Our customers hang hand chain hoists from steel beams that they may not drill or weld. We want to sell them a removable beam clamp that serves as the anchor for a 3 t hoist.

1. Rated load 3 t, straight down. Every clamp is proof loaded to 4.5 t with no lasting deformation. It must not break below 12 t.
2. It fits I and H beams to EN 10365 with flanges 80 to 320 mm wide and up to 38 mm thick, without changing parts.
3. It takes the hoist's top hook: mouth 35 mm, 28 mm thick, 45 mm deep below the bowl. The hook must stay in the middle.
4. One person fits it from a ladder, with no tools and no loose pieces. The hoist ends up centred under the beam. Mass 10.5 kg at most.
5. A hand force of 150 N gives at least 1 kN of grip on each flange edge. The grip holds by itself with the hoist unloaded. Going from the widest setting to the narrowest takes under a minute.
6. Gloved fingers need 20 mm of free room around whatever the hand moves.
7. Space: 120 mm along the beam at most, apart from what the hand moves; nothing further than 320 mm from the beam's centre line; the hook's seat no more than 250 mm below the flange.
8. It lives outdoors in the wet, is easily seen from the ground, and shows its rating.
9. We expect to sell 3,000 a year. Works cost should stay under 65 euros.
10. We are a mid-sized lifting-gear maker with welding, presses, machining, sheet cutting and an assembly hall. Foundries, forges, moulders, heat treaters, platers, painters and fastener stockists are within reach.

# The design

## What 3 t does on a wide beam

The load is 29.4 kN, so each side of the flange carries 14.7 kN. On a 320 mm flange that reaction acts up to 160 mm from the centre line. Any hook that swings from a central point is therefore pulled shut by its own load. The flange edges must bear this push, and the clamp must survive if someone forgets to tighten it.

## Holding both flange edges with one movement

| Option | At the brief's limits | Verdict |
|---|---|---|
| Two hooks sliding on a crossbar | 29.4 kN × 320/4 = 2.35 kN m; at 200 MPa this needs about a 25 × 54 × 400 mm bar, 4.2 kg before any hooks. Each hook is set separately, so nothing centres the hoist | Out |
| Scissor jaws closed by the load alone | No grip when the hoist is unloaded | Out |
| Scissor jaws, one thread and a thrust collar | 171 mm between the end settings at 2 mm a turn is 86 turns | Out |
| Scissor jaws, left- and right-hand threads | 4 mm a turn, 43 turns; thrusts cancel in the screw, which stays centred | Chosen |

The hoist hangs on the scissor's pivot pin. I draw the clamp standing on its hooks with the pin on top; as an anchor it hangs the other way up.

## Four plates from one outline

Forged jaws would need two sets of dies, because one jaw must nest inside the other. The cost aim favours flat plates: one laser-cut outline serves all four. The outer pair stands 76 mm apart. The inner pair stands 58 mm apart, which leaves 1 mm of play on each side.

Thickness is settled from both ends. At the throat the plate is 69 mm wide, and 7.36 kN × 65 mm over 8 × 69²/6 mm³ gives 75 MPa. Direct pull adds 13 MPa. The small root radius raises this about threefold, to an estimated 260 to 285 MPa, still to be tested. The proof load makes it 390 to 425 MPa. S355 would yield there, at 355 MPa, so the plates are S500MC, which yields at 500 MPa but costs more.

- 6 mm plate would reach about 520 to 570 MPa under the proof load.
- 10 mm plate adds 1.5 kg and breaks the mass limit.
- I take 8 mm.

The throat is 40 mm high between its seats, so a 38 mm flange still enters when the jaw is tilted. Closed, the inner noses meet the outer tip stay with the throats 69 mm apart. Fully open, the noses are 322 mm apart.

## A screw that stays where it is put

A Tr16 × 4 thread would be quicker, but its lead angle of about 5 degrees is close to the friction angle of a well-greased thread, about 6 degrees at a friction of 0.1. M16 × 2 has 2.5 degrees and locks itself. The left-hand thread is on the handle's side, so clockwise closes.

A grip of 1 kN needs 1.7 kN at the nuts. With friction of 0.15 the torque is 2 × 1.7 kN × 7.35 mm × 0.218 = 5.5 N m, or 60 N at a 92 mm lever.

If the clamp is left loose on a 320 mm flange, the spindle takes 14.7 kN × 160/100, about 24 kN, in compression. That is 166 MPa at the thread root. It also bends the longer trunnion nut to about 540 MPa beside its threaded hole, so both nuts are hardened alloy steel.

## A pin that is hard in bending and still riveted

The hook needs a seat that keeps it central: a waist of 25 mm in a 31 mm barrel, which the 35 mm hook mouth passes. Half the load at 37.5 mm gives 552 N m. Over 1,491 mm³ that is 370 MPa.

Steel soft enough to head over yields near 300 MPa, so a one-piece riveted pin fails. Nuts on the ends could be undone on site. I harden the pin to 38 HRC, bore it 10.2 mm, and run a soft 10 mm rivet through it. The bore costs only 3% of the section modulus. The rivet clamps a washer to each end and carries none of the hoist's load. The outer jaw keeps 1.5 mm of end play.

## Getting the hand past the jaws

At full opening the jaws' heels swing out to 249 mm from the centre line. The handle sleeve therefore carries the bar at 283 mm and ends at 295 mm. A sleeve 20 mm shorter would leave only 4.4 mm between the heels and the cap nuts. The bar slides 80 mm, which gives the 92 mm lever on either side.

## Pieces and processes

| Piece | Material | Process, and what it asks |
|---|---|---|
| Side plate, 4 | S500MC, 8 mm | Laser cut from levelled coil, powder coated; lines and arcs only, play in the holes |
| Long stay, short stay, 2 each | S235 | Turned, riveted in place, coated with the body; square shoulders |
| Suspension pin | 42CrMo4, 38 HRC | Turned, hardened, tumbled, coated; an open waist, radii at the shoulders |
| Pivot rivet | C10C | Cut from rod, both ends headed in place |
| Left- and right-hand nut | 42CrMo4, 34 HRC | Turned, cross drilled, tapped, hardened; threads masked for the coat |
| Spindle | C45 | Turned, threaded, cross drilled, zinc plated |
| Handle sleeve | S355 tube | Turned, cross drilled, tumbled, zinc plated; open through, so that it drains |
| Handle bar | C45 | Turned, threaded, zinc plated |
| Rating label | PET, 0.2 mm | Printed with the rating and the rule for tightening, die cut |

Bought: two ISO 7093 M10 washers, two DIN 1587 M10 cap nuts, one ISO 8752 6 × 26 spring pin.

## Closing the body before the screw goes in

1. Stand the short stays, right-hand nut and pin between the inner plates; rivet the stays.
2. Add the outer plates with the long stays and left-hand nut; rivet.
3. Put the rivet and washers through the pin and head both ends.
4. Mask the threads, powder coat, free the joints.
5. Swing the jaws wide. Pass the spindle's thin drive end out through the left-hand nut, run that thread in five turns, then start the far thread. A one-off could be stacked round the screw and its nuts before riveting, but in series that would put the screw through the powder coat.
6. Fit sleeve, spring pin, bar and cap nuts (with thread locker). Grease, proof load, apply the label.

## Check against the brief

| Target | Verdict |
|---|---|
| 3 t | Met by calculation: pin 370 MPa against about 1,000; throat roots 260 to 285 against 500 |
| 4.5 t, no lasting deformation | Met by calculation on a tightened clamp: pin 555 MPa against about 1,000; throat roots 390 to 425 against 500, still to be tested. Missed on a clamp left loose: its spindle may buckle at 4.2 t |
| No break below 12 t | Missed on a clamp left loose: its spindle may buckle at 1.4 × 3 t = 4.2 t. Tightened, to be tested; the pin alone collapses at about 4.4 times the rating |
| Flanges 80 to 320 mm, 38 mm thick | Met at nominal size: 69 mm closed, 322 mm open, throat 40 mm high. EN 10034 lets a 38 mm flange reach 40.5 mm, so the throat's height has to be worked out for that at each tilt before release |
| Hook | Met: 31 mm barrel for the 35 mm mouth, 32 mm waist for the 28 mm thickness, and 80 mm between pin and spindle on the widest beam for the 45 mm depth |
| No tools or loose pieces, centred | Met: the bar turns by hand, every piece is fastened or held captive, and equal opposite threads centre the pin |
| One person on a ladder | To be tested: 9.4 kg is held up while the screw is turned |
| 10.5 kg | Met: plates of 6.1 kg and 3.3 kg for the rest make about 9.4 kg |
| 1 kN from 150 N, holds itself | Met by calculation: about 60 N |
| Under a minute | To be tested: 43 turns |
| 20 mm for fingers | Met: on the widest beam about 45 mm from bar to heels and 41 mm at the cap nuts. At full opening 28.6 mm at the bar and 24.4 mm at the cap nuts, of which the bar's tilt in its hole takes up to 0.5 × 92/24 = 1.9 mm |
| 120 mm along the beam | Met: 108.5 mm over the rivet heads |
| 320 mm from the centre line | Met: 295 mm |
| Seat 250 mm below the flange | Met: about 225 mm on an 80 mm flange |
| Wet, visible, marked | Yellow powder coat, zinc and label; weathering to be tested. The spring pin is only blackened and needs a zinc flake coat |
| 65 euros | Not costed: pieces, coats and assembly must be priced before release. One plate outline, no forging dies and stock fasteners serve it; the S500MC plates work against it |

Weak spots, of which the first two stay open:

- A clamp left loose on a 320 mm flange has an estimated margin of only 1.4 to 2.2 against buckling of the spindle. The jaws then close on the flange. Spindle and nuts must be strong enough for 12 t on a loose clamp; their size has to be worked out, within the 1.1 kg left.
- A thin flange gripped in the throat's upper seat can slip down onto the hooks, so the screw must be tried again once the slack is taken up. The jaws turn some 30° from an 80 to a 320 mm flange, so no throat can shed every thin flange onto the hooks and still hold a 38 mm one. The label tells the fitter to tighten the screw only while the clamp hangs on both hooks. That relies on the fitter alone, so the shock of a slip under load has to be worked out, and the buyer must be asked whether such a rule is enough.
- A 320 mm flange rolled 4 mm over width must be hooked on one side first.
- At full opening the far nut holds only 18 to 20 mm of thread.

## Spindle and nuts still to be strengthened

The model that follows doesn't have the stronger spindle and nuts. They hold up release, because they keep the load from dropping or bending a clamp left loose.

design.py (build123d, millimetres) builds the pieces and their assembly, and ends with product, the parts list, where each made piece names the folder of its shop programs. Its other words: bodies: what moves as one, the first standing still; joins: how the copies of a body hold; joints: a tree, each at 0 in the pose drawn; holds_by: the pair that keeps a setting, or hand, or load; stops: copies that meet at the end of a range; loops: pins that close a linkage; order: each copy with the way it comes from, and how far; show: about six seconds of the product at work; stands: false if it is held, hung or bolted down; mounted: what a wall, door or bench holds; set: formed after fitting; carries: the load of its use; yearly: how many are made in a year; spec: the ratings, loads, sizes and flows of such a product.

FILE: design.py
import math

from build123d import *


# Side plate, measured from the pivot as the clamp stands: x outward, y up
PLATE_T = 8  # levelled coil plate, EN 10051: within 0.5 for S500MC
# Arcs of the outline, clockwise, joined by tangents: centre x, centre y, radius (negative in a hollow)
EYE = (0, 0, 27)
HEEL = (74, -218, 66)
CHIN = (80, -231, 56)
TIP = (48, -253, 18)
NOSE = (40, -251, 10)
# The throat takes I and H beam flanges (EN 10365) 80 to 320 wide and up to 38 thick
LOWER_SEAT = (57.5, -238, -6.5)
TOOTH = (72, -230, 9)
UPPER_SEAT = (63, -212, -7.5)
KNEE = (27, -164, 18)
OUTLINE = [EYE, HEEL, CHIN, TIP, NOSE, LOWER_SEAT, TOOTH, UPPER_SEAT, KNEE]
NUT_X, NUT_DROP = 53, 140
STAY_AT = [(45, -255), (118, -243)]  # tip and heel
PIVOT_HOLE = 22
NUT_HOLE = 26
STAY_HOLE = 12

# Jaws
OUTER_SPAN = 76  # between the plates of the outer jaw
SIDE_PLAY = 1  # outlasts the scatter of the plates' thickness, and the coat
INNER_SPAN = OUTER_SPAN - 2 * (PLATE_T + SIDE_PLAY)
JOURNAL_PLAY = 0.4
EDGE = 0.5

# Stays
STAY_D = 24
STAY_TAIL_D = STAY_HOLE - 0.3  # swells to fill the cut hole
STAY_HEAD = dict(d=20, rim=1, height=4.5, dome_r=18, flat=7)

# Suspension pin, with ISO 7093 M10 washers under the heads of its rivet
BARREL_D = 31
BARREL_L = INNER_SPAN - SIDE_PLAY
WAIST_D, WAIST_L = 25, 32  # seat for the hook of a 3 t hoist
END_PLAY = 1.5  # of the outer jaw between the washers
PIN_GRIP = OUTER_SPAN + 2 * PLATE_T + END_PLAY
PIN_ROOT_R = 0.5
RIVET_D = 10  # the hardened pin can't be upset, so a soft rivet runs through it and forms both heads
PIN_BORE = RIVET_D + 0.2
PIN_HEAD = dict(d=21, rim=1.5, height=5, dome_r=22, flat=4)
WASHER_BORE, WASHER_D, WASHER_T = 10.5, 30, 2.5
RIVET_GRIP = PIN_GRIP + 2 * WASHER_T

# Spindle and trunnion nuts; lengths run from the clamp's centre line
THREAD_D, PITCH = 16, 2  # left hand on the handle's side, so that clockwise closes
NUT_D = 32
NUT_MOUTH_D = 18
NEAR_END = 137
FAR_END = 127  # short enough to be started in the riveted body; 29 are in the nut on the widest beam
THREAD_START = 15  # both threads run out into a plain middle
MIDDLE_HOLE = 3  # the mark by which the fitter centres the spindle under the pin
THREAD_CHAMFER = 1.5
DRIVE_D, DRIVE_L = 12.85, 32  # passes through the nut's core hole

# Handle
SLEEVE_D, SLEEVE_BORE = 24, 13
SLEEVE_L = 158  # keeps the cap nuts over 20 clear of the jaws' heels at full opening
SLEEVE_CHAMFER = 1
CROSS_PIN_AT = 16  # from the sleeve's inner end
CROSS_PIN_MOUTH = 8
BAR_AT = SLEEVE_L - 12
BAR_HOLE = 10.5
BAR_D, BAR_PITCH = 10, 1.5
CAP_AF, CAP_HEX_H, CAP_DOME_D, CAP_H, CAP_DEPTH = 16, 8, 15, 18, 13  # DIN 1587 M10
CAP_CHAMFER_ANGLE, CAP_MOUTH_D = 38, 12
BAR_FREE = 104  # between the cap nuts
BAR_L = BAR_FREE + 2 * CAP_DEPTH  # each cap nut is tightened against the bar's end
BAR_THREAD_L = CAP_DEPTH + 1
BAR_CHAMFER = 1
CROSS_PIN_D, CROSS_PIN_L = 6, 26  # ISO 8752
CROSS_PIN_WALL, CROSS_PIN_CHAMFER, CROSS_PIN_SLOT = 1.2, 1.3, 0.7

# Rating label, on the front plate
LABEL_W, LABEL_H, LABEL_T = 48, 32, 0.2
LABEL_AT, LABEL_ANGLE = (27.5, -70), 9

PIVOT_Z = CHIN[2] - CHIN[1]
SPINDLE_Z = PIVOT_Z - NUT_DROP
NUT_X_SHUT = 35.45  # the inner noses meet the outer tip stay; throats 69 apart
NUT_X_OPEN = NEAR_END - NUT_D / 2  # the near nut meets the sleeve; noses 322 apart, throats 370
RATED_LOAD, HAND_FORCE, CLAMP_FORCE = 29430, 250, 1000  # newtons: 3 t on the pin, a hand's full force on the bar, grip on the flange
# The load draws the jaws shut. The flange's edges bear that, or the spindle if the clamp is left loose:
LOOSE_THRUST = 24000  # newtons, at 3 t on the widest beam

ALONG_X = (0, 90, 0)
BAR_X = NEAR_END + BAR_AT
BAR_TOP = SPINDLE_Z + SLEEVE_D / 2  # the bar hangs on its upper cap nut
FRONT = -OUTER_SPAN / 2 - PLATE_T


def straight_edges():
    """Start and end of the tangent from each arc of the plate's outline to the next."""
    edges = []
    for (*a, a_radius), (*b, b_radius) in zip(OUTLINE, OUTLINE[1:] + OUTLINE[:1]):
        run = Vector(b) - Vector(a)
        normal = run.normalized().rotate(Axis.Z, math.degrees(math.acos((a_radius - b_radius) / run.length)))
        edges.append((Vector(a) + normal * a_radius, Vector(b) + normal * b_radius))
    return edges


def rivet_head(z, d, rim, height, dome_r, flat):
    """Half section of a domed head that bears at height z, from its edge to the axis."""
    Line((d / 2, z), (d / 2, z + rim))
    RadiusArc((d / 2, z + rim), (flat / 2, z + height), -dome_r)
    Line((flat / 2, z + height), (0, z + height))


def make_side_plate():
    straights = straight_edges()
    with BuildPart() as plate:
        with BuildSketch():
            with BuildLine():
                for (start, end), (onward, _) in zip(straights, straights[1:] + straights[:1]):
                    Line(start, end)
                    TangentArc(end, onward, tangent=end - start)
            make_face()
        extrude(amount=PLATE_T, dir=(0, 0, 1))
        Hole(PIVOT_HOLE / 2)
        with Locations((NUT_X, -NUT_DROP)):
            Hole(NUT_HOLE / 2)
        with Locations(*STAY_AT):
            Hole(STAY_HOLE / 2)
    return plate.part


def make_stay(span):
    """Spacer between two plates, with both ends riveted over."""
    shoulder, face = span / 2, span / 2 + PLATE_T
    with BuildPart() as stay:
        with BuildSketch(Plane.XZ):
            with BuildLine():
                Polyline((0, face + STAY_HEAD["height"]), (0, 0), (STAY_D / 2, 0), (STAY_D / 2, shoulder),
                         (STAY_TAIL_D / 2, shoulder), (STAY_TAIL_D / 2, face), (STAY_HEAD["d"] / 2, face))
                rivet_head(face, **STAY_HEAD)
            make_face()
        revolve(axis=Axis.Z)
        mirror(about=Plane.XY)
    return stay.part


def make_long_stay():
    return make_stay(OUTER_SPAN)


def make_short_stay():
    return make_stay(INNER_SPAN)


def make_suspension_pin():
    journal, face = (PIVOT_HOLE - JOURNAL_PLAY) / 2, PIN_GRIP / 2
    with BuildPart() as pin:
        with BuildSketch(Plane.XZ) as section:
            with BuildLine():
                Polyline((0, face), (0, 0), (BARREL_D / 2, 0), (BARREL_D / 2, BARREL_L / 2),
                         (journal, BARREL_L / 2), (journal, face), close=True)
            make_face()
            fillet(section.vertices().sort_by_distance((journal, BARREL_L / 2, 0))[0], PIN_ROOT_R)
            chamfer(section.vertices().sort_by_distance((journal, face, 0))[0], EDGE)
        revolve(axis=Axis.Z)
        mirror(about=Plane.XY)
        with BuildSketch(Plane.XZ):
            with BuildLine():
                waist = ThreePointArc((BARREL_D / 2, -WAIST_L / 2), (WAIST_D / 2, 0), (BARREL_D / 2, WAIST_L / 2))
                Line(waist @ 1, waist @ 0)
            make_face()
        revolve(axis=Axis.Z, mode=Mode.SUBTRACT)
        with Locations(Plane.XY.offset(face), Plane.YX.offset(face)):
            CounterSinkHole(PIN_BORE / 2, PIN_BORE / 2 + EDGE, counter_sink_angle=90)
    return pin.part


def make_pivot_rivet():
    """Runs through the suspension pin, with both ends riveted over the washers."""
    face = RIVET_GRIP / 2
    with BuildPart() as rivet:
        with BuildSketch(Plane.XZ):
            with BuildLine():
                Polyline((0, face + PIN_HEAD["height"]), (0, 0), (RIVET_D / 2, 0), (RIVET_D / 2, face), (PIN_HEAD["d"] / 2, face))
                rivet_head(face, **PIN_HEAD)
            make_face()
        revolve(axis=Axis.Z)
        mirror(about=Plane.XY)
    return rivet.part


def make_trunnion_nut(span):
    """Swivels between two plates, its journals flush with their faces; the thread runs along x."""
    with BuildPart() as nut:
        Cylinder((NUT_HOLE - JOURNAL_PLAY) / 2, span + 2 * PLATE_T)
        chamfer(nut.edges().filter_by(GeomType.CIRCLE), EDGE)
        Cylinder(NUT_D / 2, span - SIDE_PLAY)
        with Locations(Plane.YZ.offset(NUT_D / 2), Plane.ZY.offset(NUT_D / 2)):
            CounterSinkHole(THREAD_D / 2, NUT_MOUTH_D / 2, counter_sink_angle=90)
    return nut.part


def make_left_hand_nut():
    return make_trunnion_nut(OUTER_SPAN)


def make_right_hand_nut():
    return make_trunnion_nut(INNER_SPAN)


def make_spindle():
    """Right-hand thread toward -z, left-hand thread and drive end toward +z."""
    with BuildPart() as spindle:
        with BuildSketch(Plane.XY.offset(-FAR_END)):
            Circle(THREAD_D / 2)
        extrude(amount=FAR_END + NEAR_END)
        chamfer(spindle.edges().filter_by(GeomType.CIRCLE), THREAD_CHAMFER)
        with Locations((0, 0, NEAR_END + DRIVE_L / 2)):
            Cylinder(DRIVE_D / 2, DRIVE_L)
        chamfer(spindle.edges().filter_by(GeomType.CIRCLE).sort_by(Axis.Z)[-1], EDGE)
        with Locations(Plane.YZ):
            Hole(MIDDLE_HOLE / 2)
            with Locations((0, NEAR_END + CROSS_PIN_AT)):
                Hole(CROSS_PIN_D / 2)
    return spindle.part


def make_handle_sleeve():
    with BuildPart() as sleeve:
        with BuildSketch():
            Circle(SLEEVE_D / 2)
        extrude(amount=SLEEVE_L)
        chamfer(sleeve.edges().filter_by(GeomType.CIRCLE), SLEEVE_CHAMFER)
        Hole(SLEEVE_BORE / 2)
        chamfer(sleeve.edges().filter_by(GeomType.CIRCLE).sort_by(SortBy.RADIUS)[:2], EDGE)
        with Locations(Plane.ZY.offset(SLEEVE_D / 2)):
            with Locations((CROSS_PIN_AT, 0)):
                CounterSinkHole(CROSS_PIN_D / 2, CROSS_PIN_MOUTH / 2, counter_sink_angle=90)
            with Locations((BAR_AT, 0)):
                Hole(BAR_HOLE / 2)
    return sleeve.part


def make_handle_bar():
    """Threaded M10 at both ends."""
    with BuildPart() as bar:
        Cylinder(BAR_D / 2, BAR_L)
        chamfer(bar.edges().filter_by(GeomType.CIRCLE), BAR_CHAMFER)
    return bar.part


def make_rating_label():
    with BuildPart() as label:
        with BuildSketch():
            Rectangle(LABEL_W, LABEL_H)
        extrude(amount=LABEL_T)
    return label.part


def make_washer():
    with BuildPart() as washer:
        with BuildSketch():
            Circle(WASHER_D / 2)
            Circle(WASHER_BORE / 2, mode=Mode.SUBTRACT)
        extrude(amount=WASHER_T)
    return washer.part


def make_cap_nut():
    with BuildPart() as nut:
        with BuildSketch():
            RegularPolygon(CAP_AF / 2, 6, major_radius=False)
        extrude(amount=CAP_HEX_H)
        with BuildSketch(Plane.XZ):
            Polygon((0, 0), (CAP_AF / 2, 0), (CAP_AF / 2 + CAP_HEX_H / 2 / math.tan(math.radians(CAP_CHAMFER_ANGLE)), CAP_HEX_H / 2),
                    (CAP_AF / 2, CAP_HEX_H), (0, CAP_HEX_H), align=None)
        revolve(axis=Axis.Z, mode=Mode.INTERSECT)
        with BuildSketch(Plane.XZ) as dome:
            Rectangle(CAP_DOME_D / 2, CAP_H - CAP_DOME_D / 2, align=Align.MIN)
            with Locations((0, CAP_H - CAP_DOME_D / 2)):
                Circle(CAP_DOME_D / 2)
            split(bisect_by=Plane.YZ)
        revolve(axis=Axis.Z)
        with Locations(Plane.YX):
            CounterSinkHole(BAR_D / 2, CAP_MOUTH_D / 2, CAP_DEPTH, counter_sink_angle=120)
    return nut.part


def make_spring_pin():
    with BuildPart() as pin:
        Cylinder(CROSS_PIN_D / 2, CROSS_PIN_L)
        chamfer(pin.edges().filter_by(GeomType.CIRCLE), CROSS_PIN_CHAMFER, CROSS_PIN_WALL / 2)
        Hole(CROSS_PIN_D / 2 - CROSS_PIN_WALL)
        with Locations((0, CROSS_PIN_D / 2)):
            Box(CROSS_PIN_SLOT, CROSS_PIN_D, CROSS_PIN_L, mode=Mode.SUBTRACT)
    return pin.part


def across(x, y, z):
    """A place whose z axis points to the front, and whose y axis points up."""
    return Location((x, y, z), (90, 0, 0))


if __name__ == "__main__":
    plate, long_stay, short_stay = make_side_plate(), make_long_stay(), make_short_stay()
    washer, cap_nut = make_washer(), make_cap_nut()
    assembly = Compound(children=[
        across(0, -OUTER_SPAN / 2, PIVOT_Z) * plate,  # Side plate-1
        across(0, -FRONT, PIVOT_Z) * plate,  # Side plate-2
        across(0, -INNER_SPAN / 2 - PLATE_T, PIVOT_Z) * Rot(Y=180) * plate,  # Side plate-3
        across(0, INNER_SPAN / 2, PIVOT_Z) * Rot(Y=180) * plate,  # Side plate-4
        *[across(x, 0, PIVOT_Z + y) * long_stay for x, y in STAY_AT],  # Long stay
        *[across(-x, 0, PIVOT_Z + y) * short_stay for x, y in STAY_AT],  # Short stay
        across(0, 0, PIVOT_Z) * make_suspension_pin(),  # Suspension pin-1
        across(0, 0, PIVOT_Z) * make_pivot_rivet(),  # Pivot rivet-1
        *[across(0, y, PIVOT_Z) * washer for y in (-PIN_GRIP / 2, PIN_GRIP / 2 + WASHER_T)],  # Pivot washer
        across(NUT_X, 0, SPINDLE_Z) * make_left_hand_nut(),  # Left-hand nut-1
        across(-NUT_X, 0, SPINDLE_Z) * make_right_hand_nut(),  # Right-hand nut-1
        Location((0, 0, SPINDLE_Z), ALONG_X) * make_spindle(),  # Spindle-1
        Location((NEAR_END, 0, SPINDLE_Z), ALONG_X) * make_handle_sleeve(),  # Handle sleeve-1
        Location((NEAR_END + CROSS_PIN_AT, 0, SPINDLE_Z + (CROSS_PIN_L - SLEEVE_D) / 2)) * make_spring_pin(),  # Spring pin-1
        Location((BAR_X, 0, BAR_TOP - BAR_FREE / 2)) * make_handle_bar(),  # Handle bar-1
        Location((BAR_X, 0, BAR_TOP), (0, 0, 30)) * cap_nut,  # Cap nut-1
        Location((BAR_X, 0, BAR_TOP - BAR_FREE), (180, 0, 0)) * cap_nut,  # Cap nut-2
        across(LABEL_AT[0], FRONT, PIVOT_Z + LABEL_AT[1]) * Rot(Z=LABEL_ANGLE) * make_rating_label(),  # Rating label-1
    ])

YELLOW = "#f7a21b paint"
SHUT, OPEN = (round(360 * (x - NUT_X) / PITCH) for x in (NUT_X_SHUT, NUT_X_OPEN))  # degrees of the handle
SWING = [math.degrees(math.asin(x / math.hypot(NUT_X, NUT_DROP)) - math.atan2(NUT_X, NUT_DROP)) for x in (NUT_X_SHUT, NUT_X_OPEN)]
BAR_TRAVEL = BAR_FREE - SLEEVE_D


def thread(male, d, pitch, start, end, **hand):
    return {"male": male, "d": d, "pitch": pitch, "from": start, "to": end, **hand}


product = {
    "name": "Beam clamp, 3 t, 80 to 320 mm",
    "yearly": 3000,
    "pieces": {
        "Side plate": {"folder": "side_plate", "material": "high-yield steel S500MC", "finish": YELLOW},
        "Long stay": {"folder": "long_stay", "material": "mild steel S235", "finish": YELLOW, "set": True},
        "Short stay": {"folder": "short_stay", "material": "mild steel S235", "finish": YELLOW, "set": True},
        "Suspension pin": {"folder": "suspension_pin", "material": "alloy steel 42CrMo4", "finish": YELLOW},
        "Pivot rivet": {"folder": "pivot_rivet", "material": "cold-heading steel C10C", "finish": YELLOW, "set": True},
        "Left-hand nut": {"folder": "left_hand_nut", "material": "alloy steel 42CrMo4", "finish": YELLOW,
                          "threads": [thread(False, THREAD_D, PITCH, [-NUT_D / 2, 0, 0], [NUT_D / 2, 0, 0], left=True)]},
        "Right-hand nut": {"folder": "right_hand_nut", "material": "alloy steel 42CrMo4", "finish": YELLOW,
                           "threads": [thread(False, THREAD_D, PITCH, [-NUT_D / 2, 0, 0], [NUT_D / 2, 0, 0])]},
        "Spindle": {"folder": "spindle", "material": "steel C45", "finish": "zinc steel",
                    "threads": [thread(True, THREAD_D, PITCH, [0, 0, THREAD_START], [0, 0, NEAR_END], left=True),
                                thread(True, THREAD_D, PITCH, [0, 0, -THREAD_START], [0, 0, -FAR_END])]},
        "Handle sleeve": {"folder": "handle_sleeve", "material": "structural steel S355", "finish": "zinc steel"},
        "Handle bar": {"folder": "handle_bar", "material": "steel C45", "finish": "zinc steel"},
        "Rating label": {"folder": "rating_label", "material": "PET", "finish": "#dcdce0 plastic"},
        "Pivot washer": {"bought": "large or penny washer ISO7093 M10, 30 x 2.5, zinc steel", "material": "mild steel", "finish": YELLOW, "grams": 12},
        "Cap nut": {"bought": "hexagon cap nut M10, 18 high, class 6, to DIN 1587", "material": "steel", "finish": "zinc steel", "grams": 16,
                    "threads": [thread(False, BAR_D, BAR_PITCH, [0, 0, 0], [0, 0, CAP_DEPTH])]},
        "Spring pin": {"bought": "slotted spring pin ISO 8752 6 x 26, heavy duty, 26.04 kN", "material": "spring steel",
                       "finish": "blackened steel", "grams": 3.5},
    },
    "bodies": {  # in use the beam stands still and both nuts move
        "near nut": ["Left-hand nut-1"],
        "spindle": ["Spindle-1", "Handle sleeve-1", "Spring pin-1"],
        "bar": ["Handle bar-1", "Cap nut-1", "Cap nut-2"],
        "far nut": ["Right-hand nut-1"],
        "outer jaw": ["Side plate-1", "Side plate-2", "Long stay-1", "Long stay-2", "Rating label-1"],
        "inner jaw": ["Side plate-3", "Side plate-4", "Short stay-1", "Short stay-2"],
        "pin": ["Suspension pin-1", "Pivot rivet-1", "Pivot washer-1", "Pivot washer-2"],
    },
    "joins": [
        *[[f"Long stay-{s}", f"Side plate-{p}", "stake"] for s in (1, 2) for p in (1, 2)],
        *[[f"Short stay-{s}", f"Side plate-{p}", "stake"] for s in (1, 2) for p in (3, 4)],
        *[["Pivot rivet-1", held, "stake"] for held in ("Suspension pin-1", "Pivot washer-1", "Pivot washer-2")],
        ["Spring pin-1", "Spindle-1", "press"],
        ["Spring pin-1", "Handle sleeve-1", "press"],
        *[[f"Cap nut-{n}", "Handle bar-1", "glue"] for n in (1, 2)],  # thread locker
        ["Rating label-1", "Side plate-1", "glue"],
    ],
    "joints": [
        {"name": "handle", "type": "screw", "on": "near nut", "moves": "spindle", "at": [NUT_X, 0, SPINDLE_Z],
         "axis": [1, 0, 0], "pitch": -PITCH, "range": [SHUT, OPEN]},
        {"name": "far thread", "type": "screw", "on": "spindle", "moves": "far nut", "at": [-NUT_X, 0, SPINDLE_Z],
         "axis": [1, 0, 0], "pitch": PITCH, "range": [-OPEN, -SHUT]},
        {"name": "outer swing", "type": "hinge", "on": "near nut", "moves": "outer jaw", "at": [NUT_X, 0, SPINDLE_Z],
         "axis": [0, -1, 0], "range": SWING},
        {"name": "inner swing", "type": "hinge", "on": "far nut", "moves": "inner jaw", "at": [-NUT_X, 0, SPINDLE_Z],
         "axis": [0, 1, 0], "range": SWING},
        {"name": "pin turn", "type": "hinge", "on": "inner jaw", "moves": "pin", "at": [0, 0, PIVOT_Z], "axis": [0, 1, 0]},
        {"name": "bar slide", "type": "slide", "on": "spindle", "moves": "bar", "at": [BAR_X, 0, SPINDLE_Z],
         "axis": [0, 0, 1], "range": [0, BAR_TRAVEL], "holds_by": "hand"},  # the round bar can also spin in its hole
    ],
    "loops": [{"between": ["outer jaw", "pin"], "at": [0, 0, PIVOT_Z], "axis": [0, 1, 0]}],
    "stops": [
        {"joint": "handle", "at": SHUT, "between": ["Side plate-3", "Long stay-1"]},
        {"joint": "handle", "at": OPEN, "between": ["Handle sleeve-1", "Left-hand nut-1"]},
        {"joint": "bar slide", "at": 0, "between": ["Cap nut-1", "Handle sleeve-1"]},
        {"joint": "bar slide", "at": BAR_TRAVEL, "between": ["Cap nut-2", "Handle sleeve-1"]},
    ],
    "order": [
        {"group": "screw", "steps": [
            {"put": ["Spindle-1"]},
            {"put": ["Right-hand nut-1"], "from": [-1, 0, 0], "travel": 100},
            {"put": ["Left-hand nut-1"], "from": [1, 0, 0], "travel": 135}]},
        {"put": ["Side plate-4"]},
        {"put": ["Short stay-1", "Short stay-2", "Suspension pin-1"], "from": [0, -1, 0], "travel": 40},
        {"put": ["@screw"], "from": [0, -1, 0], "travel": 120},
        {"put": ["Side plate-3"], "from": [0, -1, 0], "travel": 40},
        {"put": ["Side plate-2"], "from": [0, 1, 0], "travel": 40},
        {"put": ["Long stay-1", "Long stay-2"], "from": [0, -1, 0], "travel": 120},
        {"put": ["Side plate-1"], "from": [0, -1, 0], "travel": 40},
        {"put": ["Pivot rivet-1"], "from": [0, -1, 0], "travel": 130},
        {"put": ["Pivot washer-1"], "from": [0, -1, 0], "travel": 20},
        {"put": ["Pivot washer-2"], "from": [0, 1, 0], "travel": 20},
        {"put": ["Handle sleeve-1"], "from": [1, 0, 0], "travel": 45},
        {"put": ["Spring pin-1"], "from": [0, 0, 1], "travel": 30},
        {"put": ["Handle bar-1"], "from": [0, 0, 1], "travel": 130},
        {"put": ["Cap nut-1"], "from": [0, 0, 1], "travel": 15},
        {"put": ["Cap nut-2"], "from": [0, 0, -1], "travel": 15},
        {"put": ["Rating label-1"], "from": [0, -1, 0], "travel": 15},
    ],
    "show": [
        {"move": {"handle": OPEN}, "seconds": 2.2},
        {"move": {"handle": SHUT}, "seconds": 2.6},
        {"move": {"handle": 0}, "seconds": 0.8},
        {"move": {"bar slide": BAR_TRAVEL}, "seconds": 0.4},
        {"move": {"bar slide": 0}, "seconds": 0.4},
    ],
    "stands": False,
    "mounted": ["Suspension pin-1"],
    "carries": [{"on": ["Long stay-1", "Short stay-1"], "newtons": RATED_LOAD}],  # the flange lies on the noses that they join

    "spec": {
        "grams": 9400,
        "work": [{"drive": "handle", "by": "hand", "out": "outer swing", "travel": SWING[1] - SWING[0], "newtons": 2 * CLAMP_FORCE * -LOWER_SEAT[1]}],
        "loads": [{"on": "Left-hand nut-1", "newtons": LOOSE_THRUST, "way": [1, 0, 0], "at": [NUT_X, 0, SPINDLE_Z]},
                  {"on": "Right-hand nut-1", "newtons": LOOSE_THRUST, "way": [-1, 0, 0], "at": [-NUT_X, 0, SPINDLE_Z]},
                  {"joint": "handle", "newtons": HAND_FORCE}],
    },
}
